Hi, I'd like us to do a small benchtop vortex mixer for teaching and hospital labs. People there mix capped tubes from 0.5 to 50 ml all day, and they want to press a tube on it with one hand, get a proper vortex in a few seconds, and have it stop when they lift off. A light push should start it, 8 N at most, and somebody leaning on it with 25 N anywhere on top mustn't hurt it. It needs an adjustable speed with a top of at least 2,800 rpm. It also needs a mode for unattended runs at around 1,300 rpm, with tube holders of up to 400 g in total. It mustn't wander across the bench while it does that.

Bench space is tight and it often sits under a shelf or in a hood, so keep it within 170 mm wide, 235 mm deep and 95 mm high. Keep it under 3.5 kg, because it gets moved a lot. Rooms run from 5 to 40 °C and can be damp. Tubes leak, so I want IP42, and everything outside gets wiped with water, 70% ethanol or dilute bleach. Whatever the tube touches has to come off by hand, without tools, for washing and autoclaving.

Power comes from the 24 V adapter we already stock, with a 5.5 x 2.1 mm barrel plug, 9.5 mm long. No mains inside. We plan on 10,000 a year, and I need the factory cost at about 65 dollars, without the adapter. How it's made and who makes it is up to you.

---

**What shakes, and how hard**

A vortex mixer is an unbalanced machine, so I start with the forces. A flat 24 V brushless motor can be bought for 3,200 rpm, which clears the 2,800 asked for without belt or gears. With a 4 mm orbit, a 2 mm throw, the head sees (335 rad/s)² × 2 mm = 225 m/s². A full 50 ml tube of about 70 g then pulls 16 N at most. A 400 g holder would pull 90 N. So the controller is to fix every run from the mode key at 1,300 rpm, whatever the knob says, and there the same holder pulls 15 N. The motor's bearings must still bear the full-speed pull, in case the controller fails to hold that speed.

A 6 mm orbit would stir harder, but the holder would then pull 135 N at full speed. The motor I want, 42 mm across with two 626 bearings, takes 120 N at 20 mm from its face. So the orbit stays at 4 mm.

Those 15 N also try to walk the mixer. At 3.1 kg plus the holder it presses on the bench with 34 N, so the feet need a friction of about 0.4. Without ballast it would weigh about 1.6 kg and need about 0.8, which I won't trust on a wet bench. It has to be heavy, close to the 3.5 kg limit, and it gets suction feet as well.

**Three kilos under 95 mm**

The ballast is a grey iron block of about 1.5 kg, 111 x 88 x 29 mm, with the motor hanging in a bay inside it. Upward from the bench come 7 mm of foot, 4 mm of floor, 1 mm of air, 22 mm of motor and a 6 mm roof. The top of the pad ends at about 85 mm. The plainer layout, a flat slab of the same outline under the motor, needs some 15 mm more height for the same mass and reaches 100 mm.

The controls go in front of the head, on a panel tilted by 35 degrees. Beside it, the swinging pad takes 81 mm, the panel 84 mm and two walls 6 mm, which makes 171 mm. It would fit only turned on end, with keys and lamps one behind the other, which is harder to read. The control board lies behind the iron and carries the power socket.

**Keeping the head level**

The simplest drive is a head on one crank, kept from turning by rubber. Its crank would also have to take every tilt. At full speed with 400 g, the pin carries 110 N at 21.5 mm from the motor's face and the counterweight gives back 20 N at 13 mm, which leaves about 2,100 N mm. The motor's rating is 120 × 20 = 2,400. Add 25 N pressed 36 mm off centre, and it is 3,000.

So three idler cranks of the same 2 mm throw stand between iron block and head. They keep the head parallel, so every point of it runs the same circle, and they take push and tilt. Two would let it tip about the line through them. A 25 N push on a corner puts about 31 N on the nearest idler. The motor's crank pin slides in its 688 bearing, so no thrust reaches the motor. The 6 mm shaft sees 2,100 N mm, about 100 MPa, and this turns with the shaft, so it doesn't reverse.

The orbiting head weighs about 87 g, or 174 g mm. A sintered counterweight on the crank gives about 175 g mm the other way. It sits some 21 mm below the head's centre of mass, which leaves 20 N × 21 mm = 0.4 N m of rocking for base and feet.

**A switch that rides along**

To sense the tube, I could let the whole head sink on springs. Then all four cranks would have to slide, and a 400 g holder, at 3.9 N, would use up half of the 8 N. Instead the pad is a hollow silicone dome on its own rim. A tube in its cup bends it down on to a silicone button, which works a soft switch on a small board in the head. The switch closes at 0.7 mm of its travel. At 1 mm the button lands on the switch's body, which takes the rest of the push.

The button lies 0.2 mm below the top of the plate, and a pin under the pad reaches down to it. If it stood 1 mm above the plate, any flat tube holder would press it, start at the knob's speed and could throw its tubes. Sunk, it leaves only the mode key to start them.

The price is a lead that flexes on every turn. It is fine-stranded and sleeved, in a short half loop between a clip on the iron and a tie on the carrier.

**An open hole under a wet pad**

The drive needs a 43 mm hole in the top of the housing. A bellows over it would flex 192 million times in 1,000 hours at full speed. I use a dam instead, 5.5 mm high, with a collar of the top plate hanging 2.5 mm down outside it. At the closest point of the orbit they stay 1.2 mm apart. The rim under the collar falls outward, the pad covers the plate, and the button's squeezed flange seals the plate's middle when the pad is off. A film overlay covers the keys, and clear film behind it shuts the lamp holes.

**Materials and tools for 10,000 a year**

- **Iron block:** sand cast, as the cheap way to buy mass. Motor bore and idler seats are machined in one set-up, because the cranks need true centres.
- **Base:** die-cast zinc, powder coated. It adds about 0.9 kg and brings posts, bosses and finger recesses from one tool.
- **Housing:** injection-moulded PP, which stands ethanol and bleach. The panel's holes run upright and the socket's notch leans 3 degrees a side, so the mould needs no slides. Only four slanted screw holes are drilled afterwards.
- **Carrier:** glass-filled PBT, which doesn't swell in damp air. Heat still spreads its centres more than the iron's, and whether the bearings' play takes that up at 40 °C has to be worked out. Its four seats are bored in one set-up.
- **Top plate and knob:** injection-moulded ABS.
- **Pad and button:** compression-moulded silicone, which bears an autoclave and strips off its core. The feet are NBR.
- **Crank and idlers:** free-cutting steel bar, with the pins turned off centre.

Motor, bearings, switches, potentiometer, socket and screws are bought.

**Putting it together**

Feet and control board go into the base. Three bearings are bonded into the iron block, motor and idlers follow, and the block is screwed down from below. The crank with its counterweight goes on the shaft. With all four cranks turned to the rear, the carrier drops on and is screwed to the idlers. Touch board and leads follow, then the housing with its panel board, screwed from below. Button, top plate, overlay, label, knob and pad close it from above.

**Check against the brief**

- **Size:** met, 154 x 210 mm and about 85 mm high, against 170 x 235 x 95 mm.
- **Mass:** met, 3.1 kg against 3.5 kg.
- **Top speed:** the motor is rated for 3,200 rpm; whether a loaded head reaches 2,800 is to be tested.
- **Adjustable speed, unattended mode:** knob and mode key are there; the controller's software is still to be written.
- **Vortex in a few seconds:** to be tested.
- **Start below 8 N, stop on lifting:** to be tested. I estimate 3 N for a tube's tip and 4.5 N for a wide vial. A push near the pad's edge won't start it.
- **25 N anywhere:** the idlers see about 31 N at worst, where a 686 stands some 85 N of thrust, a quarter of its static rating. The plate on its three screws, the switch's body and its board are to be tested, and so are housing, keys and knob.
- **400 g holders:** missed. The holders themselves are still to be designed, and the model doesn't have them: how they lock into the plate's notches and grip their tubes through a long run has to be worked out. The motor's bearings carry them even at full speed, at 2,100 of 2,400 N mm. With the holder's centre 20 mm above the plate, 42 mm above the crank pin, the front idler sees 15 × 42 / 51 = 12 N up and down at 1,300 rpm, and would see 74 N at full speed. Upward, only the press fit of the upper bearings holds the carrier, which is to be tested.
- **No wandering:** to be tested at 1,300 rpm. With its centre 40 mm above the plate, a 400 g holder's 15 N would act 118 mm above the bench and tip with 1.8 N m, while the weight holds only about 1.6 N m. The suction would have to hold the feet down, and a cup can let go during a long run and the mixer work its way off the bench. So I limit the centre of a 400 g holder to 20 mm above the plate, where it tips with 15 N × 98 mm = 1.5 N m. The head's own rocking adds 0.07 N m, which leaves too little margin on an estimated mass. Feet set further apart or a lower centre must be worked out before release. Holders for tall tubes would take fewer of them, as half the load pulls half as hard; the buyer has yet to be asked about that. At full speed a 400 g holder's 90 N would far exceed the mixer's weight, which is why the mode key's runs are fixed at the lower speed. A cut-off that still works when the controller fails isn't in the model yet and must be added.
- **IP42:** to be tested. The gap at the collar is wider than the 1 mm probe, so it relies on the bend over the dam.
- **5 to 40 °C, damp, wiping:** to be tested, the ABS plate and knob with ethanol above all.
- **Pad off by hand:** to be tested. Pulled straight it may need nearly 60 N, twice the mixer's weight, so it is peeled off corner by corner.
- **Adapter:** the socket is the 5.5 x 2.1 size, but its bore is drawn 9 mm deep, so 0.5 mm of the 9.5 mm barrel stays out; contact is to be tested with our plug. No mains inside: met, 24 V is all that comes in.
- **Cost:** not costed. Direct drive, iron as ballast and a housing mould without slides serve it.

The part I trust least is the flexing touch lead, and it needs an endurance run.

design.py (build123d, millimetres) builds the pieces and their assembly, and ends with product, the parts list, where each made piece names the folder of its shop programs. Its other words: bodies: what moves as one, the first standing still; joins: how the copies of a body hold; joints: a tree, each at 0 in the pose drawn; after: joints that move first; holds_by: the pair that keeps a setting, or hand, or load; loops: pins that close a linkage; order: each copy with the way it comes from, and how far; show: about six seconds of the product at work; comes_out: pulls right out; along: threaded on before the wire is fixed; carries: the load of its use; yearly: how many are made in a year; spec: the ratings, loads, sizes and flows of such a product; harnesses: wires and cables with their ends, holds and runs, cut to length. Part 1 of 2:

FILE: design.py
"""Low-profile vortex mixer: a brushless motor swings a silicone pad round a 4 mm orbit."""
import math
from functools import cache
from itertools import accumulate, pairwise

from build123d import *


# Heights above the bench
FOOT_H, SEAM_Z, DECK_Z = 7, 17.3, 66.7
FLOOR_Z = FOOT_H + 4
AXIS_Y = 26.5  # motor axis and middle of the deck
THROW = 2  # half the orbit
HEAD_Y = AXIS_Y + THROW

# Housing. FLANK: the right half in plan, x and y at the seam, then at the shoulder. LEAN: height, and how far the wall has gone from one to the other.
WALL, FLANK_WALL, DRAFT = 2.5, 3, 1
CORNER_R, ROOT_R = 1, 0.5  # inside corners of the ABS mouldings: between walls, and at the roots of bosses
FLANK = [(0, -105, 0, -94), (16, -104.5, 12, -93.5), (30, -103, 22, -92), (39, -99.5, 28.5, -89.5), (45, -93, 32.5, -85),
         (49, -83.5, 36, -78), (54.5, -66, 42, -64), (63, -44, 49.5, -44), (70.5, -20, 54.5, -21), (75, 4, 56.5, 3),
         (77, 35, 57.5, 31), (76.5, 62, 57.5, 56), (75.3, 79, 57.5, 71), (74.4, 88.5, 57.3, 79), (72, 93.5, 55.7, 83),
         (67, 96.5, 52, 85), (57, 99, 44, 85.5), (32, 103.3, 24.5, 86), (0, 105, 0, 86.5)]
LEAN = [(12, -0.02), (SEAM_Z, 0), (23, 0.05), (32, 0.31), (43, 0.67), (55, 0.9), (70, 1.04)]
GUTTER = [(-51, 69), (-43, 62.3), (-36, 57.8), (-28, 56.8), (-12, 59.8), (14, 64.3), (38, 65.3), (60, 63.6), (72, 62.4), (80, 63.3), (88, 66), (96, 69)]  # y, z
HUMP = [(19, 39, 101, 103.8), (24.5, 40, 101, 104.2), (57.5, 44, 91, 93.5), (63.5, 49, 84, 84.8)]  # rear swell: z, half width, y at its ends, y in the middle
PANEL_R, SHOULDER_R = 5, 2.5
DECK_W, DECK_FRONT, DECK_BACK, DECK_R, DECK_H, DECK_SLOPE, LABEL_SLOPE = 88, -18.5, 70.3, 3, 13, 31, 38
RIM_D, RIM_H = 58, 2
OPENING_D, DAM_T, DAM_H = 43, 1.5, 5.5  # the dam stands up inside the plate's collar
NOTCH_W, NOTCH_Z, SOCKET_Y, SOCKET_Z, NOSE_D, NOSE_HOLE = 13.5, 32.6, 101.3, 26, 7.8, 8.3
NOTCH_LEAN, TAB_GAP = 3, 0.3  # the notch widens downward, as the mould's halves shut along its sides
CASE_SCREWS = [(s * x, y) for x, y in ((43, -40), (47, 65)) for s in (-1, 1)]
POST_Z = 38  # where the base's posts meet the housing's bosses
BOSS_D, PILOT_D, PILOT_DEPTH = 7, 2.3, 10.5  # for 2.9 tapping screws

# Control panel, in its own plane, from the knob's axis
PANEL_TILT = 35
PANEL = Plane((0, -77.4, 39.3), x_dir=(1, 0, 0), z_dir=Vector(0, 0, 1).rotate(Axis.X, PANEL_TILT))
RECESS, OVERLAY_R, OVERLAY_FOOT, OVERLAY_HEAD = 0.5, 4, (33.7, -22), (42.2, 36)
KEYS, KEY_D, KEY_TRAVEL = [(-30.7, 25.3), (30.7, 25.3)], 13.5, 0.3
KEY_H, KEY_GAP, KEY_HOLE = 12, 0.2, 11  # the gap under the film takes up the switch's and the bosses' tolerance
LAMP_Y, WINDOW_D = 26.2, 2.6
LAMPS = [(x, LAMP_Y) for x in (-18, 0, 18)]
FILM_W, FILM_H, FILM_SINK, LAMP_SINK, POT_WASHER = 43, 8, 0.3, 1.2, 0.8
SCALE_R, SCALE_END, TICK_STEP, TICK_R, TICK_L, LINE_W, LINE_DEPTH = 18.5, 142, 41.5, 18.8, 2.4, 0.6, 0.05
TICKS = [-SCALE_END + k * TICK_STEP for k in range(7)] + [SCALE_END]
KNOB_D, KNOB_H, KNOB_STEP, KNOB_SWEEP = 31, 16, 4, 300
POT_D, POT_FLAT, POT_END, POT_GRIP, NUT_HOLE = 6, 4.5, 12.5, 7, 14  # 6 mm flatted potentiometer shaft, 15 long
PANEL_BOARD_DEPTH, BOARD_T, BOARD_HOLE, LUG_HOLE = RECESS + KEY_GAP + KEY_H, 1.6, 3.2, 1.7
PANEL_BOSS, PANEL_PILOT, PANEL_PILOT_DEPTH, PANEL_HOLE = 4.4, 1.7, 9, 2.5  # for 2.2 tapping screws
PANEL_SCREWS = [(s * x, y) for x, y in ((22, 10), (16, -6)) for s in (-1, 1)]
LABEL_W, LABEL_H, FILM_R, FILM_T = 29, 9.5, 1, 0.15

# Base
BASE_DRAFT, BASE_WALL, LIP_H, LIP_PLAY = 1.1, 5.5, 2.5, 0.5  # the rim's lean over its height
FEET, FOOT_D, STEM_D = [(s * x, y) for x, y in ((39, -71), (56, 78)) for s in (-1, 1)], 21, 6
END_GRIPS, END_GRIP_Z, END_GRIP_DEPTH = [(-105, 59), (105, 86)], 13.5, 3  # y, width
SIDE_GRIP = [(70.3, FOOT_H), (73.5, 11), (78, 15.5)]  # x, z
SIDE_GRIP_END = [(77.5, FOOT_H), (73, 12.3), (63, 15.5)]  # y, z

# Drive
CHASSIS_W, CHASSIS_FRONT, CHASSIS_BACK, CHASSIS_R, CHASSIS_Z, ROOF_T, BAY_W, SEAT_D = 111, -32, 56, 14, 40, 6, 48, 37
CHASSIS_SCREWS = [(x, y) for x in (-46, 46) for y in (-18, 42)]
MOTOR_D, MOTOR_H, MOTOR_Z, SPIGOT_D, MOTOR_PCD, MOTOR_HOLE, MOTOR_SINK = 42, 22, CHASSIS_Z - ROOF_T, 16, 30, 3.4, 7
MOTOR_SCREWS = [Vector(0, AXIS_Y) + Vector(MOTOR_PCD / 2, 0).rotate(Axis.Z, a) for a in range(45, 360, 90)]
HUB_D, HUB_H, HUB_BORE, CROSS_Z, CRANK_GAP, PIN_L, LEAD_IN = 20, 11, 9, 6, 1, 7, 0.4
HUB_Z = CHASSIS_Z + CRANK_GAP
SHAFT_D, SHAFT_FLAT, SHAFT_L = 6, 2.5, HUB_Z + HUB_BORE - MOTOR_Z  # the hub bottoms on the shaft's end
WEIGHT_R, WEIGHT_FLAT, WEIGHT_ANGLE, WEIGHT_H, WEIGHT_HOLE = 20, 17, 90, 9, 4.2
HEAD_BEARING, IDLER_BEARING, BEARING_W = (8, 16), (6, 13), 5  # 688 and 686: bore and outside; their width
SEAT_TIGHT, BOND_GAP, PIN_PLAY = 0.06, 0.02, 0.01  # on the diameter: pressed seats in the carrier, bonded seats in the chassis, pins in the inner rings
IDLERS = [Vector(0, -34), Vector(-33, 17), Vector(33, 17)]  # from the motor's axis in the chassis, from the crank pin in the carrier
IDLER_D, SHOULDER_D, JOURNAL_L, IDLER_HOLE, WASHER_T = 13, 8, BEARING_W - 0.3, 10, 0.8
CARRIER_Z = HUB_Z + HUB_H + CRANK_GAP
FLANGE_T, BOSS_R, EYE_WALL, LIP_T, RIB_H = 3, 15, 2.5, 1.2, 7
PLATE_SCREWS, TOUCH_SCREWS = ([Vector(r, 0).rotate(Axis.Z, a + k) for k in (0, 120, 240)] for r, a in ((BOSS_R, 30), (BOSS_R - 0.5, 90)))
LUG_ANGLE, LUG_R = -60, 27  # tie bar for the touch lead

# Head
PLATE_Z, PLATE_T, PLATE_W, PLATE_R, PLATE_WELL = 75.8, 2, 71, 7, 2.6
PLATE_SEAT = PLATE_Z - PLATE_WELL
SKIRT_W, SKIRT_Z, COLLAR_D, COLLAR_Z = 65, 71, 55, 69.7
PLATE_WEB, WEB_R = 1.5, 20  # the plate is this much thicker from here out to the collar
BUTTON_D, BUTTON_KEY, BUTTON_WEB, BUTTON_SQUEEZE = 15, 8, 0.6, 0.5
SWITCH_BODY, SWITCH_H, TOUCH_TRAVEL, BUTTON_H = 2.9, 4.3, 1, 5.6  # the switch closes at 0.7; board to the plate's top
TOUCH_Z = PLATE_Z + PLATE_T - BUTTON_H - BOARD_T
PAD_W, PAD_R, PAD_Z, PAD_TOP, PAD_SLOPE, DOME_R = 77, 4, 74.3, 85.5, 11, 180
CUP_D, CUP_DEPTH = 21, 4.4
PAD_WALL, PAD_FREE_R, PAD_LIP, PAD_STRETCH, PAD_GAP, VENT_W = 3, 32.5, 1.2, 0.3, 0.2, 3
LIP_LEAD, LIP_CREST, LIP_RAMP, LIP_GAP = 0.9, 0.3, 0.5, 46  # the lip's heights, from below, and how much of each side is free of it

# Control board
CONTROL_W, CONTROL_D, CONTROL_Y, SOCKET_AXIS, TAB_T = 77, 37, 77.5, 6.5, 2.3
CONTROL_Z = SOCKET_Z - SOCKET_AXIS - BOARD_T
CONTROL_SCREWS = [(s * x, y) for x, y in ((34.5, -14.5), (16, 14.5)) for s in (-1, 1)]
SOCKET_FACE = SOCKET_Y - TAB_T - 0.3
SOCKET_LUGS, POT_LUGS = [(x, SOCKET_FACE - CONTROL_Y - y) for x, y in ((0, 13.7), (0, 7.7), (-4.7, 10.7))], [(-4.8, 0), (4.8, 0)]

# Wiring
MOTOR_NETS = ["W", "V", "U", "+5V", "HALL1", "HALL2", "HALL3", "GND"]
PANEL_NETS = ["+5V", "GND", "SPEED", "KEY_POWER", "KEY_MODE", "LED_ON", "LED_RUN", "LED_TOUCH"]
PANEL_PLUG = (0, 16)
TIE_MOUNTS, TIE_H = [(-48, 40), (-40, -16), (48, 40)], 4
CLIP, CLIP_REACH, CLIP_T, LEAD_D = (47, 17), 7.5, 0.8, 2.2
CLIP_SCREW = (CLIP[0] - CLIP_REACH, CLIP[1])

PITCH, TAP_ROOM = {3: 0.5, 4: 0.7}, 2  # coarse threads, and the pitches drilled below a tap
BOARD_TAP, CHASSIS_TAP, CLIP_TAP, IDLER_TAP = 7.3, 10, 8, 7

FLIP = Rot(X=180)
UP = (Align.CENTER, Align.CENTER, Align.MIN)
DOWN = (Align.CENTER, Align.CENTER, Align.MAX)


def slope(angle):
    return math.tan(math.radians(angle))


def on_panel(x, y, z=0):
    return PANEL.from_local_coords((x, y, z))


def peg(d, h, draft=DRAFT, mode=Mode.ADD):
    """A drafted round, d across at its tip, which stands h above its root (below it, if h is negative)."""
    root = d / 2 + abs(h) * slope(draft)
    return Cone(root, d / 2, h, align=UP, mode=mode) if h > 0 else Cone(d / 2, root, -h, align=DOWN, mode=mode)


def turned(*points, mode=Mode.ADD):
    """Revolves an outline of (r, z) points about Z."""
    return add(Solid.revolve(Face(Wire.make_polygon([(r, 0, z) for r, z in points])), 360, Axis.Z), mode=mode)


def drilled(d, depth):
    """A blind hole, down from z = 0, that ends in the drill's point."""
    turned((0, 0), (d / 2, 0), (d / 2, -depth), (0, -depth - d / 2 * slope(31)), mode=Mode.SUBTRACT)


def tapped(size, depth):
    """A metric thread in its tap drill's hole."""
    Cylinder(size / 2, depth, align=DOWN, mode=Mode.SUBTRACT)
    drilled(size - PITCH[size], depth + TAP_ROOM * PITCH[size])


def level_edges(builder, z):
    """The edges that lie flat at height z."""
    return builder.edges().filter_by(Plane.XY).filter_by_position(Axis.Z, z - 0.01, z + 0.01)


def outline(z, lean=0, inset=0):
    """The body in plan at height z."""
    mirrored = lambda half: [Vector(-p.X, p.Y) for p in half[:0:-1]] + half[:-1]
    seam = mirrored([Vector(row[:2]) for row in FLANK])
    knots = [0, *accumulate((b - a).length for a, b in pairwise(seam + seam[:1]))]
    ring = [p + (q - p) * lean for p, q in zip(seam, mirrored([Vector(row[2:]) for row in FLANK]))]
    edge = Edge.make_spline(ring, periodic=True, parameters=knots)
    ring = [p + edge.tangent_at(p).rotate(Axis.Z, 90) * inset + Vector(0, 0, z) for p in ring]
    return Face(Wire([Edge.make_spline(ring, periodic=True, parameters=knots)]))


def hump_section(z, half, y_end, y_mid, inset):
    a = Vector(half - inset / 3, y_end - inset, z)
    b = a + Vector(1, -1) * min(8, DECK_Z - z - 2)
    left = lambda p: Vector(-p.X, p.Y, p.Z)
    return Face(Wire([Edge.make_three_point_arc(a, (0, y_mid - inset, z), left(a)), *Wire.make_polygon([left(a), left(b), b, a], close=False).edges()]))


@cache
def form(depth=0):
    """The housing as a solid: depth 0 is its outside, 1 its inside."""
    wall, inset = depth * WALL, depth * FLANK_WALL
    with BuildPart() as body:
        loft([outline(z, lean, inset) for z, lean in LEAN])
        split(bisect_by=PANEL.offset(-wall), keep=Keep.BOTTOM)
        if not depth:
            fillet(body.faces().filter_by(PANEL)[0].edges().filter_by(GeomType.LINE, reverse=True), PANEL_R)
        with BuildPart(mode=Mode.ADD if depth else Mode.PRIVATE) as hump:
            loft([hump_section(z - wall * (z > POST_Z) * 0.8, *row, inset) for z, *row in HUMP], ruled=True)
            if not depth:
                rear = hump.faces().filter_by(lambda face: abs(face.center().X) < 1 and face.normal_at().Y > 0.3)
                fillet(rear.edges().filter_by(lambda edge: edge.geom_type != GeomType.CIRCLE or POST_Z < edge.center().Z < HUMP[-1][0] - 1), SHOULDER_R)
        with BuildSketch(Plane.YZ.offset(-80)):
            with BuildLine():
                crest = Spline([(y, z - wall) for y, z in GUTTER])
                Polyline(crest @ 1, (GUTTER[-1][0], 80), (GUTTER[0][0], 80), crest @ 0)
            make_face()
        extrude(amount=160, mode=Mode.SUBTRACT)
        if not depth:
            fillet(body.faces().filter_by(GeomType.EXTRUSION)[0].edges(), SHOULDER_R)
            add(hump.part)
        for drop in (0, DECK_H):
            spread = drop * slope(DECK_SLOPE) - 0.55 * wall
            front, back = DECK_FRONT - drop * slope(LABEL_SLOPE) + 0.5 * wall, DECK_BACK + spread
            with BuildSketch(Plane((0, (front + back) / 2, DECK_Z - wall - drop))):
                RectangleRounded(DECK_W + 2 * spread, back - front, DECK_R + spread / 3)
        loft(ruled=True)
        if not depth:
            fillet(body.faces().filter_by(Plane.XY).sort_by(Axis.Z)[-1].edges(), 1.5)
    return body.part


@cache
def overlay_face(grow=0):
    (x0, y0), (x1, y1) = ((x + grow, y + math.copysign(grow, y)) for x, y in (OVERLAY_FOOT, OVERLAY_HEAD))
    with BuildSketch() as face:
        with BuildLine():
            Polyline((-x1, y1), (-x0, y0), (x0, y0), (x1, y1))
            ThreePointArc((x1, y1), (0, y1 + 1), (-x1, y1))
        make_face()
        fillet(face.vertices(), OVERLAY_R + grow)
    return face.sketch


def socket_notch():
    with BuildPart() as notch:
        with BuildSketch(Plane.XZ.offset(-SOCKET_Y + 8)):
            height = NOTCH_Z - SEAM_Z + 1
            with Locations((0, NOTCH_Z)):
                Trapezoid(NOTCH_W + 2 * height * slope(NOTCH_LEAN), height, 90 - NOTCH_LEAN, align=(Align.CENTER, Align.MAX))
        extrude(amount=-15)
    return notch.part


@cache
def housing_moulding():
    with BuildPart() as panel_bosses:  # square to the panel in front, upright behind, so that they leave the core
        reach = PANEL_BOARD_DEPTH - WALL
        run = reach * slope(PANEL_TILT + DRAFT)
        for x, y in PANEL_SCREWS:
            with BuildSketch(Plane(on_panel(x, y + 0.5, -PANEL_BOARD_DEPTH), PANEL.x_dir, PANEL.z_dir)):
                SlotCenterToCenter(1, PANEL_BOSS - 0.3, rotation=90)
            with BuildSketch(Plane(on_panel(x, y + 0.5 + run / 2, -WALL), PANEL.x_dir, PANEL.z_dir)):
                SlotCenterToCenter(1 + run, PANEL_BOSS, rotation=90)
            loft(ruled=True)
    with BuildPart() as bosses:
        for x, y in CASE_SCREWS:
            with Locations((x, y, DECK_Z)):
                peg(7.6, POST_Z - DECK_Z, 0.5)
            with BuildSketch(Plane((x + math.copysign(11, x), y, POST_Z + 1))):
                Rectangle(17, 1.4)
            extrude(amount=DECK_Z - POST_Z, taper=-0.5)
            with Locations((x, y, POST_Z)):  # for 3.5 tapping screws
                peg(2.2, DECK_Z - POST_Z, 0.5, Mode.SUBTRACT)
        add(form(0.5), mode=Mode.INTERSECT)
    with BuildPart() as housing:
        add(form())
        split(bisect_by=Plane.XY.offset(SEAM_Z))
        add(form(1), mode=Mode.SUBTRACT)
        add(bosses.part)
        # Raised rim, which falls outward, and the dam round the drive opening
        rim, bore = RIM_D / 2, OPENING_D / 2
        with Locations((0, AXIS_Y, DECK_Z)):
            turned((0, 0), (rim, 0), (rim - 0.7, RIM_H - 0.5), (bore + DAM_T, RIM_H), (bore + DAM_T - 0.1, DAM_H), (0, DAM_H))
            turned((0, -WALL), (rim - 2, -WALL), (rim - 3, RIM_H - WALL - 0.3), (bore + 0.1, RIM_H - WALL), (bore, DAM_H), (0, DAM_H), mode=Mode.SUBTRACT)
        add(socket_notch(), mode=Mode.SUBTRACT)
        # Panel: recesses for overlay and lamp window, board bosses, holes for potentiometer, keys and lamps
        loft([PANEL.offset(-RECESS) * overlay_face(0.2), PANEL.offset(RECESS) * overlay_face(1.2)], ruled=True, mode=Mode.SUBTRACT)
        with BuildSketch(Plane(on_panel(0, LAMP_Y, -RECESS - FILM_SINK), PANEL.x_dir, PANEL.z_dir)):
            RectangleRounded(FILM_W + 0.6, FILM_H + 0.6, FILM_R)
        extrude(amount=FILM_SINK, taper=-45, mode=Mode.SUBTRACT)
        add(panel_bosses.part)
        for d, places, drop in ((7.3, [(0, 0)], 1.05), (KEY_HOLE, KEYS, 1.75), (3.6, LAMPS, 1.05)):  # upright slots, so that the mould needs no slide
            with BuildSketch(PANEL.offset(-WALL - 0.5)):
                with Locations(*[(x, y - drop) for x, y in places]):
                    SlotOverall(d + 1.5, d, rotation=90)
            extrude(amount=WALL + 2, dir=(0, 0, 1), mode=Mode.SUBTRACT)
    return housing.part


@cache
def make_housing():
    with BuildPart() as housing:
        add(housing_moulding())
        with Locations(PANEL.offset(-PANEL_BOARD_DEPTH)), Locations(*[Pos(x, y) * FLIP for x, y in PANEL_SCREWS]):  # drilled, as they lie aslant in the mould
            drilled(PANEL_PILOT, PANEL_PILOT_DEPTH)
    return housing.part


@cache
def base_casting():
    with BuildPart() as grips:
        for y, width in END_GRIPS:
            with BuildSketch(Plane.XZ.offset(-y - 10)) as notch:
                with Locations((0, FOOT_H - 1)):
                    Trapezoid(width + 1, END_GRIP_Z - FOOT_H + 1, 80, align=(Align.CENTER, Align.MIN))
                fillet(notch.vertices().group_by(Axis.Y)[-1], 2)
            extrude(amount=20)
        loft([outline(FOOT_H - 2, 0, END_GRIP_DEPTH + 0.8), outline(SEAM_Z, 0, END_GRIP_DEPTH)], mode=Mode.SUBTRACT)
    with BuildPart() as side_grip:
        for plane, arc, start, length in ((Plane.XZ, SIDE_GRIP, -80, 110), (Plane.YZ, SIDE_GRIP_END, 60, 30)):
            far = 85 if plane == Plane.XZ else -40
            with BuildSketch(plane.offset(start)):
                with BuildLine():
                    ThreePointArc(arc)
                    Polyline(arc[2], (far, arc[2][1]), (far, FOOT_H), arc[0])
                make_face()
            extrude(amount=length, mode=Mode.ADD if plane == Plane.XZ else Mode.INTERSECT)
    with BuildPart() as room:
        loft([outline(z, 0, BASE_WALL + more) for z, more in ((FLOOR_Z, 2), (FLOOR_Z + 2, 0.2), (SEAM_Z + LIP_H + 1, -0.1))], ruled=True)
    with BuildPart() as lip:  # locates the housing, and is bevelled under the panel
        loft([outline(SEAM_Z, 0, FLANK_WALL + LIP_PLAY), outline(SEAM_Z + LIP_H, 0, FLANK_WALL + 2 * LIP_PLAY)])
        split(bisect_by=PANEL.offset(-WALL - LIP_PLAY), keep=Keep.BOTTOM)
    with BuildPart() as base:
        loft([outline(FOOT_H, 0, BASE_DRAFT), outline(SEAM_Z)])
        add(lip.part)
        add([room.part, grips.part, side_grip.part, side_grip.part.mirror(Plane.YZ)], mode=Mode.SUBTRACT)
        # Upright tab in the housing's notch
        for drop in (0, NOTCH_Z - FLOOR_Z):
            with BuildSketch(Plane((0, SOCKET_Y - TAB_T / 2, NOTCH_Z - TAB_GAP - drop))):
                Rectangle(NOTCH_W - 2 * TAB_GAP + 2 * drop * slope(NOTCH_LEAN), TAB_T - 0.4 + 2 * drop * slope(DRAFT))
        loft(ruled=True)
        # Posts for the housing, bosses for the control board, holes for chassis and feet
        with Locations(*[(x, y, FLOOR_Z) for x, y in CASE_SCREWS]):
            peg(11.5, POST_Z - FLOOR_Z)
        with Locations(*[(x, y, FOOT_H) for x, y in CASE_SCREWS]):
            peg(7.3, POST_Z - 3 - FOOT_H, 1.2, Mode.SUBTRACT)
            peg(3.9, POST_Z - FOOT_H, 2, Mode.SUBTRACT)
        with Locations((0, CONTROL_Y, FLOOR_Z)), Locations(*CONTROL_SCREWS):
            peg(6.5, CONTROL_Z - FLOOR_Z, 2)
        with Locations(*[(x, y, FOOT_H) for x, y in CHASSIS_SCREWS]):
            peg(4.5, FLOOR_Z - FOOT_H, 3, Mode.SUBTRACT)
            Cone(4.6, 2, 2.6, align=UP, mode=Mode.SUBTRACT)
        with Locations(*[(x, y, FOOT_H) for x, y in FEET]):
            peg(STEM_D, FLOOR_Z - FOOT_H, 3, Mode.SUBTRACT)
    return base.part


@cache
def make_base():
    with BuildPart() as base:
        add(base_casting())
        with Locations((0, SOCKET_Y, SOCKET_Z)):  # the socket's nose fills it, flush with the tab
            Cylinder(NOSE_HOLE / 2, 2 * TAB_T + 1, rotation=(90, 0, 0), mode=Mode.SUBTRACT)
        with Locations((0, CONTROL_Y, CONTROL_Z)), Locations(*CONTROL_SCREWS):
            tapped(3, BOARD_TAP)
    return base.part


@cache
def make_foot():
    """Suction cup; its mushroom head snaps through the base."""
    r, stem = FOOT_D / 2, STEM_D / 2
    with BuildPart() as foot:
        with BuildSketch(Plane.XZ):
            with BuildLine():
                RadiusArc((0, 1.8), (r - 1, 0), 26)
                Polyline((r - 1, 0), (r, 0), (r, 0.9), (5.5, 3.4))
                RadiusArc((5.5, 3.4), (4.7, 4.8), 1.8)
                Polyline((4.7, 4.8), (4.7, FOOT_H), (stem, FOOT_H), (stem, FLOOR_Z), (stem + 1.3, FLOOR_Z), (stem + 1.3, FLOOR_Z + 0.8),
                         (stem - 1, FLOOR_Z + 3.5), (0, FLOOR_Z + 3.5), (0, 1.8))  # stem and head
            make_face()
        revolve(axis=Axis.Z)
    return foot.part


@cache
def chassis_casting(stock=0):
    """The iron block with its motor bay, open to the rear, and stock on its seats."""
    height = CHASSIS_Z - FLOOR_Z
    with BuildPart() as block:
        with BuildSketch(Plane((0, (CHASSIS_FRONT + CHASSIS_BACK) / 2, CHASSIS_Z + stock))):
            RectangleRounded(CHASSIS_W + 2 * stock * slope(2), CHASSIS_BACK - CHASSIS_FRONT + 2 * stock * slope(2), CHASSIS_R + stock * slope(2))
        extrude(amount=-height - 2 * stock, taper=2)
        with BuildPart(mode=Mode.SUBTRACT) as bay:
            with BuildSketch(Plane((0, AXIS_Y + BAY_W / 2, MOTOR_Z + 1))):
                SlotCenterToCenter(BAY_W, BAY_W, rotation=90)
            extrude(amount=-height, taper=-2)
            fillet(bay.faces().sort_by(Axis.Z)[-1].edges(), 3)
        with Locations((0, AXIS_Y, MOTOR_Z + 1)):
            Cone(SEAT_D / 2 - stock, SEAT_D / 2 + 1, 1 + stock, align=DOWN)
    return block.part


@cache
def make_chassis():
    """Ballast, with the seats of motor and idlers"""
    with BuildPart() as chassis:
        add(chassis_casting())
        with Locations((0, 0, CHASSIS_Z)):
            with Locations((0, AXIS_Y)):
                Hole(SPIGOT_D / 2, ROOF_T)
            with Locations(*MOTOR_SCREWS):
                CounterSinkHole(MOTOR_HOLE / 2, MOTOR_SINK / 2, ROOF_T, 90)
            with Locations(CLIP_SCREW):
                tapped(4, CLIP_TAP)
            with Locations((0, AXIS_Y)), Locations(*IDLERS):
                Hole(IDLER_HOLE / 2)
                CounterSinkHole((IDLER_BEARING[1] + BOND_GAP) / 2, IDLER_BEARING[1] / 2 + LEAD_IN, BEARING_W, 90)
        with Locations(*[Pos(x, y, FLOOR_Z) * FLIP for x, y in CHASSIS_SCREWS]):
            tapped(4, CHASSIS_TAP)
    return chassis.part


@cache
def make_eccentric():
    """Hub on the motor's shaft. The crank pin slides in its bearing, so that no thrust reaches the motor"""
    r = SHAFT_D / 2
    with BuildPart() as eccentric:
        Cylinder(HUB_D / 2, HUB_H, align=UP)
        with Locations((0, THROW, HUB_H)):
            Cylinder((HEAD_BEARING[0] - PIN_PLAY) / 2, PIN_L, align=UP)
        ends = eccentric.edges().sort_by(Axis.Z)
        chamfer([ends[0], ends[-1]], LEAD_IN)
        # Drilled flat, and reamed for the 6 mm shaft
        turned((0, 0), (r + LEAD_IN, 0), (r, LEAD_IN), (r, HUB_BORE - 0.5), (r - 0.1, HUB_BORE - 0.5), (r - 0.1, HUB_BORE), (0, HUB_BORE), mode=Mode.SUBTRACT)
        with Locations((0, 0, CROSS_Z)):
            Cylinder(4 / 2, HUB_D, rotation=(90, 0, 0), mode=Mode.SUBTRACT)
    return eccentric.part


@cache
def make_idler():
    """Crank with the eccentric's throw. Three of them keep the head parallel, and carry its thrust and tilt to the chassis"""
    r = (IDLER_BEARING[0] - PIN_PLAY) / 2
    with BuildPart() as idler:
        Cylinder(IDLER_D / 2, HUB_H, align=UP)
        with Locations(FLIP, Pos(0, THROW, HUB_H)):
            end = CRANK_GAP + JOURNAL_L
            turned((0, 0), (SHOULDER_D / 2, 0), (SHOULDER_D / 2, CRANK_GAP), (r, CRANK_GAP), (r, end - LEAD_IN), (r - LEAD_IN, end), (0, end))
            with Locations((0, 0, end)):
                tapped(4, IDLER_TAP)
    return idler.part


@cache
def weight_face():
    with BuildSketch() as face:
        Circle(WEIGHT_R)
        Circle(HUB_D / 2, mode=Mode.SUBTRACT)
        reach = WEIGHT_FLAT * slope(WEIGHT_ANGLE / 2)
        Polygon((0, 0), (-reach, -WEIGHT_FLAT), (reach, -WEIGHT_FLAT), align=None, mode=Mode.INTERSECT)
        fillet(face.vertices(), 0.8)
    return face.sketch


@cache
def make_counterweight():
    """Cancels the head and the crank pins: about 175 g mm with its screw"""
    with BuildPart() as weight:
        extrude(weight_face(), WEIGHT_H / 2, both=True)
        Cylinder(WEIGHT_HOLE / 2, 2 * WEIGHT_R, rotation=(90, 0, 0), mode=Mode.SUBTRACT)
    return weight.part


@cache
def make_carrier(stock=0):
    """Support arms that rest on the idlers, round a hub on the crank pin; it carries plate and touch board"""
    seats = [(Vector(), HEAD_BEARING[1]), *((p, IDLER_BEARING[1]) for p in IDLERS)]
    arms = [(Rot(Z=math.degrees(math.atan2(p.Y, p.X))), p.length) for p in IDLERS]
    eye_h = BEARING_W + LIP_T
    with BuildPart() as ribs:
        with BuildSketch(Plane.XY.offset(FLANGE_T)):
            for turn, length in arms:
                with Locations(turn * Pos((BOSS_R + length) / 2 - 2, 0)):
                    Rectangle(length - BOSS_R - 6, 2.2)
        extrude(amount=RIB_H, taper=DRAFT)
        with Locations((0, 0, FLANGE_T)):
            Cone(BOSS_R + 16, BOSS_R + 2, RIB_H, align=UP, mode=Mode.INTERSECT)
    with BuildPart() as carrier:
        with BuildSketch():
            Circle(BOSS_R + 4.2)
            for turn, length in arms:
                with Locations(turn):
                    Polygon((0, -11), (length, -6), (length, 6), (0, 11), align=None)
            with Locations(Rot(Z=LUG_ANGLE)):
                Rectangle(LUG_R + 3, 4, align=(Align.MIN, Align.CENTER))
                with Locations((LUG_R + 3, 0)):
                    RectangleRounded(2.5, 7, 1)
        extrude(amount=FLANGE_T)
        add(ribs.part)
        with BuildSketch(Plane.XY.offset(FLANGE_T)):
            with PolarLocations(BOSS_R - 4, 6, 30):
                Rectangle(4, 2.2)
        extrude(amount=eye_h - FLANGE_T, taper=DRAFT)
        for place, d in seats:
            with Locations(place):
                peg(d + 2 * EYE_WALL, eye_h)
        for places, top in ((PLATE_SCREWS, PLATE_SEAT), (TOUCH_SCREWS, TOUCH_Z)):
            with Locations(*places):
                peg(BOSS_D - 0.3, top - CARRIER_Z, 0.5)
                peg(3.2, top - CARRIER_Z - PILOT_DEPTH + 1, mode=Mode.SUBTRACT)
            with Locations(*[(p.X, p.Y, top - CARRIER_Z) for p in places]):
                peg(PILOT_D - 0.1, -PILOT_DEPTH, 0.5, Mode.SUBTRACT)
        for place, d in seats:  # all bored from below in one set-up, behind a moulded lead-in
            with Locations(place):
                Cylinder((d - SEAT_TIGHT) / 2 - stock, BEARING_W, align=UP, mode=Mode.SUBTRACT)
                Cone(d / 2 + LEAD_IN, d / 2 + LEAD_IN - 1, 1, align=UP, mode=Mode.SUBTRACT)
                Hole(d / 2 - 1)
    return carrier.part


@cache
def make_top_plate():
    """Its edge takes the pad; the touch button fills the hole in its middle."""
    with BuildPart() as plate:
        with BuildSketch():  # flange, with notches for a tray's tabs
            RectangleRounded(PLATE_W, PLATE_W, PLATE_R)
            with PolarLocations(PLATE_W / 2, 4):
                RectangleRounded(2, 18, 0.8, mode=Mode.SUBTRACT)
            Circle(BUTTON_D / 2, mode=Mode.SUBTRACT)
        extrude(amount=PLATE_T)
        with BuildSketch():
            RectangleRounded(SKIRT_W, SKIRT_W, 1)
        extrude(amount=SKIRT_Z - PLATE_Z, taper=DRAFT)
        with BuildSketch():
            RectangleRounded(SKIRT_W - 3.6, SKIRT_W - 3.6, 1.5)
        extrude(amount=SKIRT_Z - PLATE_Z, taper=-DRAFT, mode=Mode.SUBTRACT)
        r, low = COLLAR_D / 2, COLLAR_Z - PLATE_Z  # the collar hangs down outside the housing's dam
        turned((r + 0.1, 0), (r, low), (r - 1.3, low), (r - 1.4, -PLATE_WEB), (WEB_R, -PLATE_WEB), (WEB_R - PLATE_WEB, 0))
        # Skirt and collar are rounded at their roots
        roots = level_edges(plate, 0).filter_by(lambda edge: WEB_R < max(abs(edge.center().X), abs(edge.center().Y)) < SKIRT_W / 2 + 0.5)
        fillet(roots + level_edges(plate, -PLATE_WEB).sort_by(SortBy.RADIUS)[-1:], CORNER_R)
        with Locations(*PLATE_SCREWS):
            peg(10.5, PLATE_SEAT - PLATE_Z)
            Hole(3 / 2)
        with Locations(*[(p.X, p.Y, PLATE_T) for p in PLATE_SCREWS]):
            peg(6, -PLATE_WELL, mode=Mode.SUBTRACT)
    return plate.part


@cache
def make_touch_button():
    """Silicone cap over the switch. Its flange seals between board and plate; its key lies below the plate's top, out of a flat holder's reach, and lands on the switch's body, which takes the hand's push"""
    r, key, wall, recess = BUTTON_D / 2, BUTTON_KEY / 2, 1.2, 2.1
    flange, top, stop = BUTTON_H - PLATE_T + BUTTON_SQUEEZE, BUTTON_H - PAD_GAP, SWITCH_BODY + TOUCH_TRAVEL
    root = top - TOUCH_TRAVEL  # of the web, in the wall
    with BuildPart() as button:
        turned((r - wall, 0), (r + wall, 0), (r + wall, flange), (r, flange), (r, BUTTON_H), (r - wall, BUTTON_H), (r - wall, root), (key, top - BUTTON_WEB), (key, top), (0, top),
               (0, SWITCH_H), (recess, SWITCH_H), (recess, stop), (key, stop), (key, top - 2 * BUTTON_WEB), (r - wall, root - BUTTON_WEB))
    return button.part


def ball(radius, top):
    """A ball by the height of its top, with its seam out of the way."""
    return Solid.make_sphere(radius, Plane((0, 0, top - radius), x_dir=(0, 0, -1), z_dir=(1, 0, 0)))


@cache
def make_pad():
    """Domed silicone pad, which stands on its rim alone, so that any vessel over the cup sinks it on to the touch button."""
    top, seat = PAD_TOP - PAD_Z, PLATE_Z + PLATE_T - PAD_Z
    cup_r, boss = CUP_D**2 / (8 * CUP_DEPTH) + CUP_DEPTH / 2, seat + TOUCH_TRAVEL + PAD_GAP
    with BuildPart() as hollow:
        with BuildSketch(Plane.XZ):
            with BuildLine():
                inner, outer = ((r, top - r**2 / (2 * DOME_R) - PAD_WALL) for r in (CUP_D / 2 + 4.5, PAD_FREE_R))
                RadiusArc(inner, outer, DOME_R)
                Polyline(outer, (PAD_FREE_R, seat), (0, seat), (0, boss), (BUTTON_KEY / 2 + 1, boss), inner)
            make_face()
        revolve(axis=Axis.Z)
    with BuildPart() as pad:
        with BuildSketch():
            RectangleRounded(PAD_W, PAD_W, PAD_R)
        extrude(amount=top + 1, taper=PAD_SLOPE)
        add(ball(DOME_R, top), mode=Mode.INTERSECT)
        fillet(pad.faces().filter_by(GeomType.SPHERE)[0].edges(), 1.2)
        add(ball(cup_r, top - CUP_DEPTH + 2 * cup_r).rotate(Axis((0, 0, top - CUP_DEPTH + cup_r), (1, 0, 0)), 180), mode=Mode.SUBTRACT)
        fillet(pad.edges(Select.LAST).sort_by(SortBy.LENGTH)[-1], 2)
        # The pocket is stretched over the plate; a lip that slopes both ways hooks under each corner and draws the pad down
        crest, pocket = LIP_LEAD + LIP_CREST, PLATE_W - 2 * PAD_STRETCH
        for z, inset in ((0, 0), (LIP_LEAD, PAD_LIP), (crest, PAD_LIP), (crest + LIP_RAMP, PAD_STRETCH), (seat, PAD_STRETCH)):
            with BuildSketch(Plane.XY.offset(z)):
                RectangleRounded(PLATE_W - 2 * inset, PLATE_W - 2 * inset, PLATE_R - inset)
        loft(ruled=True, mode=Mode.SUBTRACT)
        with PolarLocations(0, 2, 0, 180):
            Box(LIP_GAP, pocket, seat, align=UP, mode=Mode.SUBTRACT)
        add(hollow.part, mode=Mode.SUBTRACT)
        Box(VENT_W, pocket, seat + 1, align=UP, mode=Mode.SUBTRACT)  # the dome breathes downward through the plate's notches
        with Locations((0, 0, seat)):  # pin that reaches down to the sunk touch button
            Cylinder(BUTTON_KEY / 2, boss - seat, align=UP)
    return pad.part


def flatted(d, across):
    """A shaft's section, its flat toward -y."""
    with BuildSketch() as section:
        Circle(d / 2)
        split(bisect_by=Plane((0, d / 2 - across, 0), z_dir=(0, 1, 0)))
    return section.sketch


@cache
def make_knob():
    """Stands on the panel's plane, pointer toward +y."""
    r, low, roof = KNOB_D / 2, 0.6, KNOB_H - 2
    with BuildPart() as knob:
        turned((0, low), (r - 0.7, low), (r - 0.6, KNOB_STEP), (r, KNOB_STEP), (r - 0.4, KNOB_H), (0, KNOB_H))
        fillet(knob.faces().sort_by(Axis.Z)[-1].edges(), 0.6)
        turned((0, low), (r - 2.3, low), (r - 2.8, roof), (0, roof), mode=Mode.SUBTRACT)
        fillet(level_edges(knob, roof), CORNER_R)
        seat, rib_r = POT_END - POT_GRIP, 0.6
        with Locations((0, 0, roof)):
            peg(9, seat - roof, 0.5)
        fillet(level_edges(knob, roof).sort_by(SortBy.RADIUS)[0], ROOT_R)
        extrude(Pos(Z=seat) * flatted(POT_D + 0.3, POT_FLAT + 0.3), roof - seat, taper=0.55, mode=Mode.SUBTRACT)
        reach = POT_D / 2 + rib_r - 0.1  # three crush ribs, 0.2 tight across the 6 mm flatted shaft
        with Locations((0, POT_D - POT_FLAT - reach, roof), *[Vector(0, reach, roof).rotate(Axis.Z, a) for a in (-50, 50)]):
            Cylinder(rib_r, roof - seat - 3, align=DOWN)
        # Pointer groove, up the side and over the edge
        with BuildSketch(Plane.XY.offset(KNOB_STEP)):
            with Locations((0, r)):
                SlotOverall(1.8, 1.7, rotation=90)
        extrude(amount=KNOB_H, taper=-2, mode=Mode.SUBTRACT)
        with BuildSketch(Plane.XY.offset(KNOB_H - 0.8)):
            with Locations((0, r)):
                SlotOverall(7, 2, rotation=90)
        extrude(amount=1, mode=Mode.SUBTRACT)
    return knob.part


@cache
def make_overlay():
    """Polyester film with the speed scale; the keys flex over openings in the housing, which end inside their grooves."""
    with BuildPart() as overlay:
        with BuildSketch():
            add(overlay_face())
            Circle(NUT_HOLE / 2, mode=Mode.SUBTRACT)
            with Locations(*LAMPS):
                Circle(WINDOW_D / 2, mode=Mode.SUBTRACT)
        extrude(amount=FILM_T)
        with BuildSketch(Plane.XY.offset(FILM_T)):
            with BuildLine():
                CenterArc((0, 0), SCALE_R, 90 - SCALE_END, 2 * SCALE_END)
            trace(line_width=LINE_W)
            with Locations(*[Rot(Z=-a) * Pos(Y=TICK_R) for a in TICKS]):
                Rectangle(LINE_W, TICK_L)
            with Locations(*KEYS):
                Circle((KEY_D + LINE_W) / 2)
                Circle((KEY_D - LINE_W) / 2, mode=Mode.SUBTRACT)
        extrude(amount=-LINE_DEPTH, mode=Mode.SUBTRACT)
    return overlay.part


def film(width, height):
    with BuildPart() as sheet:
        with BuildSketch():
            RectangleRounded(width, height, FILM_R)
        extrude(amount=FILM_T)
    return sheet.part


@cache
def make_label():
    return film(LABEL_W, LABEL_H)


@cache
def make_lamp_window():
    """Clear film behind the overlay, which shuts the lamps' holes against spills"""
    return film(FILM_W, FILM_H)


def drilled_board(face, screws, lugs=(), hole=BOARD_HOLE):
    with BuildPart() as board:
        extrude(face, BOARD_T, dir=(0, 0, 1))
        for place in (*screws, *lugs):
            with Locations(place):
                Hole((LUG_HOLE if place in lugs else hole) / 2)
    return board.part


@cache
def make_control_board():
    with BuildSketch() as face:
        RectangleRounded(CONTROL_W, CONTROL_D, 2)
    return drilled_board(face.sketch, CONTROL_SCREWS, SOCKET_LUGS)


@cache
def make_panel_board():
    with BuildSketch() as face:
        Polygon((-21, -11), (21, -11), (36, 19), (36, 31), (-36, 31), (-36, 19), align=None)
        fillet(face.vertices(), 2)
    return drilled_board(face.sketch, PANEL_SCREWS, POT_LUGS, PANEL_HOLE)


@cache
def make_touch_board():
    with BuildSketch() as face:
        Circle(BOSS_R + 3.5)
        with PolarLocations(BOSS_R + 3, len(PLATE_SCREWS), 30):
            SlotCenterToCenter(6, 8, mode=Mode.SUBTRACT)
    return drilled_board(face.sketch, TOUCH_SCREWS)


@cache
def make_screw(d, length, head_d=0, head_h=0, sunk=False, tapping=False):
    tip, point = (0.1 * d, 0.8 * d) if tapping else (0.39 * d, 0.12 * d)
    with BuildPart() as screw:
        turned((0, -length), (tip, -length), (d / 2, point - length), (d / 2, 0), (0, 0))
        if sunk:
            Cone(d / 2, head_d / 2, (head_d - d) / 2, align=DOWN)
        elif head_d:
            Cylinder(head_d / 2, head_h, align=UP)
            fillet(screw.edges().sort_by(Axis.Z)[-1], 0.1 * d if head_h == d else 0.55 * head_h)
        with BuildSketch(Plane.XY.offset(head_h)):
            if sunk or head_h in (0, d) or head_h < 0.6 * d:
                RegularPolygon(0.31 * d if head_d else 0.25 * d, 6, major_radius=False)
            else:
                Rectangle(d, 0.2 * d)
                Rectangle(0.2 * d, d)
        extrude(amount=-0.4 * d, mode=Mode.SUBTRACT)
    return screw.part


@cache
def make_ring(bore, outside, height, align=UP):
    with BuildPart() as ring:
        Cylinder(outside / 2, height, align=align)
        Hole(bore / 2)
    return ring.part


@cache
def make_bearing(bore, outside, width=BEARING_W):
    """Inner ring, and outer ring with balls and shields."""
    inner, outer = bore + 0.32 * (outside - bore), outside - 0.32 * (outside - bore)
    with BuildPart() as core:
        add(make_ring(bore, inner, width))
        chamfer(core.edges().filter_by(GeomType.CIRCLE).group_by(SortBy.RADIUS)[0], 0.2)
    with BuildPart() as ring:
        turned((outside / 2, 0), (outside / 2, width), (outer / 2, width), (outer / 2, width - 0.3), (inner / 2 + 0.05, width - 0.3),
               (inner / 2 + 0.05, 0.3), (outer / 2, 0.3), (outer / 2, 0))
    return core.part, ring.part


@cache
def make_motor():
    with BuildPart() as motor:
        Cylinder(MOTOR_D / 2, MOTOR_H, align=DOWN)
        Cylinder((SPIGOT_D - 0.04) / 2, 2, align=UP)
        with Locations((0, MOTOR_D / 2, 8 - MOTOR_H)):
            Box(14, 5, 5)
        with PolarLocations(MOTOR_PCD / 2, 4, 45):
            Hole(3 / 2, 6)
        Hole((SHAFT_D + 0.04) / 2, MOTOR_H - 2)
    return motor.part


@cache
def make_motor_shaft():
    with BuildPart() as shaft:
        with Locations((0, 0, SHAFT_L)):
            Cylinder((SHAFT_D - 0.02) / 2, SHAFT_L + MOTOR_H - 2, align=DOWN)
            chamfer(shaft.edges().sort_by(Axis.Z)[-1], 0.6)
            with Locations((0, SHAFT_FLAT + 1)):
                Box(SHAFT_D, 2, 8, align=DOWN, mode=Mode.SUBTRACT)
    return shaft.part


@cache
def make_pot():
    """Stands on the panel's plane, like its shaft."""
    with BuildPart() as pot:
        with Locations((0, 0, -PANEL_BOARD_DEPTH)):
            Box(9.5, 11, PANEL_BOARD_DEPTH - WALL, align=UP)
        with Locations((0, 0, -WALL)):
            Cylinder(7 / 2, 5, align=UP)
            Hole((POT_D + 0.06) / 2, 6)
    return pot.part


@cache
def make_pot_shaft():
    with BuildPart() as shaft:
        with Locations((0, 0, -WALL - 6)):
            Cylinder(POT_D / 2, POT_END - POT_GRIP + WALL + 6, align=UP)
        extrude(Pos(Z=POT_END) * flatted(POT_D, POT_FLAT), -POT_GRIP)
    return shaft.part


@cache
def make_pot_nut():
    with BuildPart() as nut:
        with BuildSketch():
            RegularPolygon(5, 6, major_radius=False)
            Circle(7 / 2, mode=Mode.SUBTRACT)
        extrude(amount=2)
    return nut.part


@cache
def make_switch(width, body_h, height, travel):
    """Tactile switch: its body, and its plunger."""
    guide = 1.2
    with BuildPart() as body:
        Box(width, width, body_h, align=UP)
        with Locations((0, 0, body_h)):
            Hole(3.6 / 2, guide + travel)
    with BuildPart() as plunger:
        with Locations((0, 0, height)):
            Cylinder(3.5 / 2, height - body_h + guide, align=DOWN)
    return body.part, plunger.part


@cache
def make_lamp():
    """3 mm LED on its spacer."""
    with BuildPart() as lamp:
        Cylinder(2, PANEL_BOARD_DEPTH - LAMP_SINK - 4.3, align=UP)
        Cylinder(1.5, PANEL_BOARD_DEPTH - LAMP_SINK, align=UP)
        fillet(lamp.edges().sort_by(Axis.Z)[-1], 1.49)
    return lamp.part


@cache
def make_socket():
    """For a 5.5 x 2.1 x 9.5 barrel plug; its round nose stands out from y = 0."""
    nose = SOCKET_Y - SOCKET_FACE
    with BuildPart() as socket:
        Box(9, 14.4, 11, align=(Align.CENTER, Align.MAX, Align.MIN))
        with Locations(Plane((0, nose, SOCKET_AXIS), z_dir=(0, 1, 0))):
            Cylinder(NOSE_D / 2, nose, align=DOWN)
            turned((0, 0), (6.4 / 2, 0), (6.4 / 2, -9), (1, -9), (1, -1.5), (0, -1), mode=Mode.SUBTRACT)
    return socket.part


@cache
def make_tie_mount():
    with BuildPart() as mount:
        Box(12.5, 12.5, 1, align=UP)
        Box(5, 9, TIE_H, align=UP)
        with Locations((0, 0, 1)):
            Box(5, 4, 1.6, align=UP, mode=Mode.SUBTRACT)
    return mount.part


@cache
def make_lead_clip():
    """P-clip; the lead runs along y."""
    r = LEAD_D / 2 + CLIP_T
    with BuildPart() as clip:
        with BuildSketch(Plane.XZ):
            Rectangle(CLIP_REACH + 4.5, 2 * CLIP_T, align=(Align.MAX, Align.MIN))
            with Locations((0, r)):
                Circle(r)
                Circle(LEAD_D / 2, mode=Mode.SUBTRACT)
        extrude(amount=4.5, both=True)
        with Locations((-CLIP_REACH, 0)):
            Hole(4.3 / 2)
    return clip.part

# Places
panel = PANEL.location
on_panel_board = panel * Pos(Z=-PANEL_BOARD_DEPTH)
pointer = panel * Rot(Z=KNOB_SWEEP / 2)
crank, head = Pos(0, AXIS_Y, HUB_Z), Pos(0, HEAD_Y)
idlers = [Pos(p) * crank for p in IDLERS]
deck_front = Pos(0, DECK_FRONT, DECK_Z) * Rot(X=90 - LABEL_SLOPE)

if __name__ == "__main__":
    head_inner, head_outer = make_bearing(*HEAD_BEARING)
    idler_inner, idler_outer = make_bearing(*IDLER_BEARING)
    key, key_plunger = make_switch(6, 3.5, KEY_H, KEY_TRAVEL)
    touch, touch_plunger = make_switch(6.2, SWITCH_BODY, SWITCH_H, TOUCH_TRAVEL)
    tapping_screw = make_screw(2.9, 9.5, 5.5, 2.4, tapping=True)
    idler_bearings = [place * end for end in (Pos(Z=-CRANK_GAP) * FLIP, Pos(0, THROW, HUB_H + CRANK_GAP)) for place in idlers]  # three lower, three upper
    assembly = Compound(children=[
        Location() * make_base(),  # Base-1
        *[Pos(x, y) * make_foot() for x, y in FEET],  # Foot
        Location() * make_chassis(),  # Chassis-1
        *[Pos(x, y, FOOT_H + 0.1) * FLIP * make_screw(4, 12, 9, sunk=True) for x, y in CHASSIS_SCREWS],  # Chassis screw
        *[Pos(x, y, CHASSIS_Z) * make_tie_mount() for x, y in TIE_MOUNTS],  # Tie mount
        Pos(0, AXIS_Y, MOTOR_Z) * make_motor(),  # Motor-1
        Pos(0, AXIS_Y, MOTOR_Z) * make_motor_shaft(),  # Motor shaft-1
        *[Pos(p.X, p.Y, CHASSIS_Z - 0.14) * make_screw(3, 10, 6.72, sunk=True) for p in MOTOR_SCREWS],  # Motor screw
        crank * make_eccentric(),  # Eccentric-1
        crank * Pos(0, SHAFT_FLAT + 6, CROSS_Z) * Rot(X=-90) * make_screw(4, 6),  # Set screw-1
        crank * Pos(Z=CROSS_Z) * make_counterweight(),  # Counterweight-1
        crank * Pos(0, -WEIGHT_FLAT, CROSS_Z) * Rot(X=90) * make_screw(4, 12, 7, 4),  # Weight screw-1
        *[place * make_idler() for place in idlers],  # Idler
        *[place * idler_inner for place in idler_bearings],  # Idler bearing inner
        *[place * idler_outer for place in idler_bearings],  # Idler bearing outer
        *[place * Pos(Z=BEARING_W) * make_ring(4.3, 9, WASHER_T) for place in idler_bearings],  # Idler washer
        *[place * Pos(Z=BEARING_W + WASHER_T) * make_screw(4, 6, 7.6, 2.2) for place in idler_bearings],  # Idler screw
        head * Pos(Z=CARRIER_Z) * head_inner,  # Head bearing inner-1
        head * Pos(Z=CARRIER_Z) * head_outer,  # Head bearing outer-1
        head * Pos(Z=CARRIER_Z) * make_carrier(),  # Carrier-1
        Pos(*CLIP, CHASSIS_Z) * make_lead_clip(),  # Lead clip-1
        Pos(*CLIP_SCREW, CHASSIS_Z + 2 * CLIP_T) * make_screw(4, 8, 7.6, 2.2),  # Clip screw-1
        head * Pos(Z=TOUCH_Z) * make_touch_board(),  # Touch board-1
        head * Pos(Z=TOUCH_Z + BOARD_T) * touch,  # Touch switch-1
        head * Pos(Z=TOUCH_Z + BOARD_T) * touch_plunger,  # Touch plunger-1
        *[head * Pos(p.X, p.Y, TOUCH_Z + BOARD_T) * tapping_screw for p in TOUCH_SCREWS],  # Touch board screw
        head * Pos(Z=TOUCH_Z + BOARD_T) * make_touch_button(),  # Touch button-1
        head * Pos(Z=PLATE_Z) * make_top_plate(),  # Top plate-1
        *[head * Pos(p.X, p.Y, PLATE_Z + PLATE_T - PLATE_WELL) * tapping_screw for p in PLATE_SCREWS],  # Plate screw
        head * Pos(Z=PAD_Z) * make_pad(),  # Pad-1
        Pos(0, CONTROL_Y, CONTROL_Z) * make_control_board(),  # Control board-1
        Pos(0, SOCKET_FACE, CONTROL_Z + BOARD_T) * make_socket(),  # DC socket-1
        *[Pos(x, CONTROL_Y + y, CONTROL_Z + BOARD_T) * make_screw(3, 8, 5.6, 2.4) for x, y in CONTROL_SCREWS],  # Control board screw
        Location() * make_housing(),  # Housing-1
        *[Pos(x, y, POST_Z - 3) * FLIP * make_screw(3.5, 13, 6.6, 2.9, tapping=True) for x, y in CASE_SCREWS],  # Case screw
        on_panel_board * Pos(Z=-BOARD_T) * make_panel_board(),  # Panel board-1
        *[on_panel_board * Pos(x, y, -BOARD_T) * FLIP * make_screw(2.2, 9.5, 4.2, 1.8, tapping=True) for x, y in PANEL_SCREWS],  # Panel board screw
        *[on_panel_board * Pos(x, y) * key for x, y in KEYS],  # Key switch
        *[on_panel_board * Pos(x, y) * key_plunger for x, y in KEYS],  # Key plunger
        *[on_panel_board * Pos(x, y) * make_lamp() for x, y in LAMPS],  # Lamp
        panel * make_pot(),  # Potentiometer-1
        pointer * make_pot_shaft(),  # Potentiometer shaft-1
        panel * Pos(Z=-RECESS) * make_ring(7.1, 12, POT_WASHER),  # Potentiometer washer-1
        panel * Pos(Z=POT_WASHER - RECESS) * make_pot_nut(),  # Potentiometer nut-1
        panel * Pos(0, LAMP_Y, -RECESS - FILM_T) * make_lamp_window(),  # Lamp window-1
        panel * Pos(Z=-RECESS) * make_overlay(),  # Overlay-1
        pointer * make_knob(),  # Knob-1
        deck_front * Pos(Y=-1.5 - LABEL_H / 2) * make_label(),  # Label-1
    ])


def copies(name, count):
    return [f"{name}-{k + 1}" for k in range(count)]


def made(name, material, finish):
    return {name: {"folder": name.lower().replace(" ", "_"), "material": material, "finish": finish}}


def unit(bought, finish, material, grams, **more):
    return {"bought": bought, "finish": finish, "material": material, "grams": grams, **more}


def thread(male, d, pitch, start, end):
    return {"male": male, "d": d, "pitch": pitch, "from": start, "to": end}


def bearings(kind, *numbers):
    return [f"{kind} bearing {ring}-{k}" for k in numbers for ring in ("inner", "outer")]


def wires(nets, sizes, amps):
    return [[net, f"board.{pin}", f"far.{pin}", size, amp] for pin, (net, size, amp) in enumerate(zip(nets, sizes, amps), 1)]


def tied(k, bundle):
    return {"tie": f"Tie mount-{k}", "at": (*TIE_MOUNTS[k - 1], CHASSIS_Z + TIE_H + bundle / 2), "along": (0, 1, 0)}


def on_lug(r, z):
    return Vector(r, 0, z).rotate(Axis.Z, LUG_ANGLE) + head.position


def act(name, move, grip, at, by, curve):
    return {"act": name, **move, "from": curve[0][0], "to": curve[-1][0], "grip": grip, "at": at, "by": by, "curve": curve, "source": "worked"}


def put(names, way=(0, 0, 1), travel=30):
    return {"put": names if isinstance(names, list) else [names], "from": way, "travel": travel}


WHITE, Z, BELOW, FRONT, BEHIND = "#e6e5ea plastic", (0, 0, 1), (0, 0, -1), PANEL.z_dir, -PANEL.z_dir
MOTOR = "brushless DC motor 24 V 12 W, 3200 rpm, 42 x 22, two 626 ball bearings for 120 N radial at 20 mm from its face, Hall sensors"
POT = "potentiometer 9 mm, 10k linear, 300 degrees, 6 mm flatted shaft"
KEY, TOUCH = "tactile switch 6 x 6 x 12, 1.6 N", "sealed tactile switch 6.2 x 6.2 x 4.3, soft long-travel actuator, 1.5 N"
COLOURS = ["brown", "red", "orange", "yellow", "green", "blue", "violet", "black"]
LOWER, UPPER = (1, 2, 3), (4, 5, 6)  # the idlers' bearings, washers and screws
LOCKED = {"Eccentric-1": ["Set screw-1", "Weight screw-1"], "Motor-1": copies("Motor screw", 4), "Chassis-1": ["Clip screw-1", *copies("Chassis screw", 4)],
          "Base-1": copies("Control board screw", 4), **{f"Idler-{k}": [f"Idler screw-{k}", f"Idler screw-{up}"] for k, up in zip(LOWER, UPPER)}}
PANEL_PARTS = ["Potentiometer-1", *copies("Key switch", 2), *copies("Lamp", 3)]

product = {
    "name": "Low-profile vortex mixer",
    "yearly": 10000,
    "pieces": {
        **made("Base", "zinc", "#34343a paint"),
        **made("Foot", "rubber NBR", "black rubber"),
        **made("Chassis", "cast iron", "black paint"),
        **made("Eccentric", "free-cutting steel 11SMnPb30", "blackened steel"),
        **made("Counterweight", "sintered steel", "blackened steel"),
        **made("Idler", "free-cutting steel 11SMnPb30", "blackened steel"),
        **made("Carrier", "PBT-GF30", "black plastic"),  # doesn't swell in damp air, so that its seats keep the chassis's centres
        **made("Touch button", "silicone", "#d0d0d4 rubber"),
        **made("Top plate", "ABS", WHITE),
        **made("Pad", "silicone", "#26272a rubber"),
        **made("Housing", "PP", WHITE),
        **made("Knob", "ABS", WHITE),
        **made("Overlay", "PET", "#3a6fc4 plastic"),
        **made("Lamp window", "PET", "clear"),
        **made("Label", "PET", "#d8d8e4 plastic"),
        **made("Control board", "FR4", "green plastic"),
        **made("Panel board", "FR4", "green plastic"),
        **made("Touch board", "FR4", "green plastic"),
        "Motor": unit(MOTOR, "zinc steel", "steel", 190, threads=[thread(False, 3, 0.5, (p.X, p.Y - AXIS_Y, 0), (p.X, p.Y - AXIS_Y, -6)) for p in MOTOR_SCREWS]),
        "Motor shaft": unit(MOTOR, "steel", "steel", 8),
        "Potentiometer": unit(POT, "zinc steel", "zinc", 4, threads=[thread(True, 7, 0.75, (0, 0, -WALL), (0, 0, 5 - WALL))]),
        "Potentiometer shaft": unit(POT, "aluminium", "aluminium", 2),
        "Potentiometer nut": unit("panel nut M7x0.75", "zinc steel", "steel", 1, threads=[thread(False, 7, 0.75, (0, 0, 0), (0, 0, 2))]),
        "Potentiometer washer": unit("nylon washer 7.1 x 12 x 0.8", "white plastic", "PA6", 0.1),
        "Key switch": unit(KEY, "black plastic", "PA6", 0.3),
        "Key plunger": unit(KEY, "black plastic", "PA6", 0.1),
        "Touch switch": unit(TOUCH, "black plastic", "PA6", 0.2),
        "Touch plunger": unit(TOUCH, "black plastic", "PA6", 0.1),
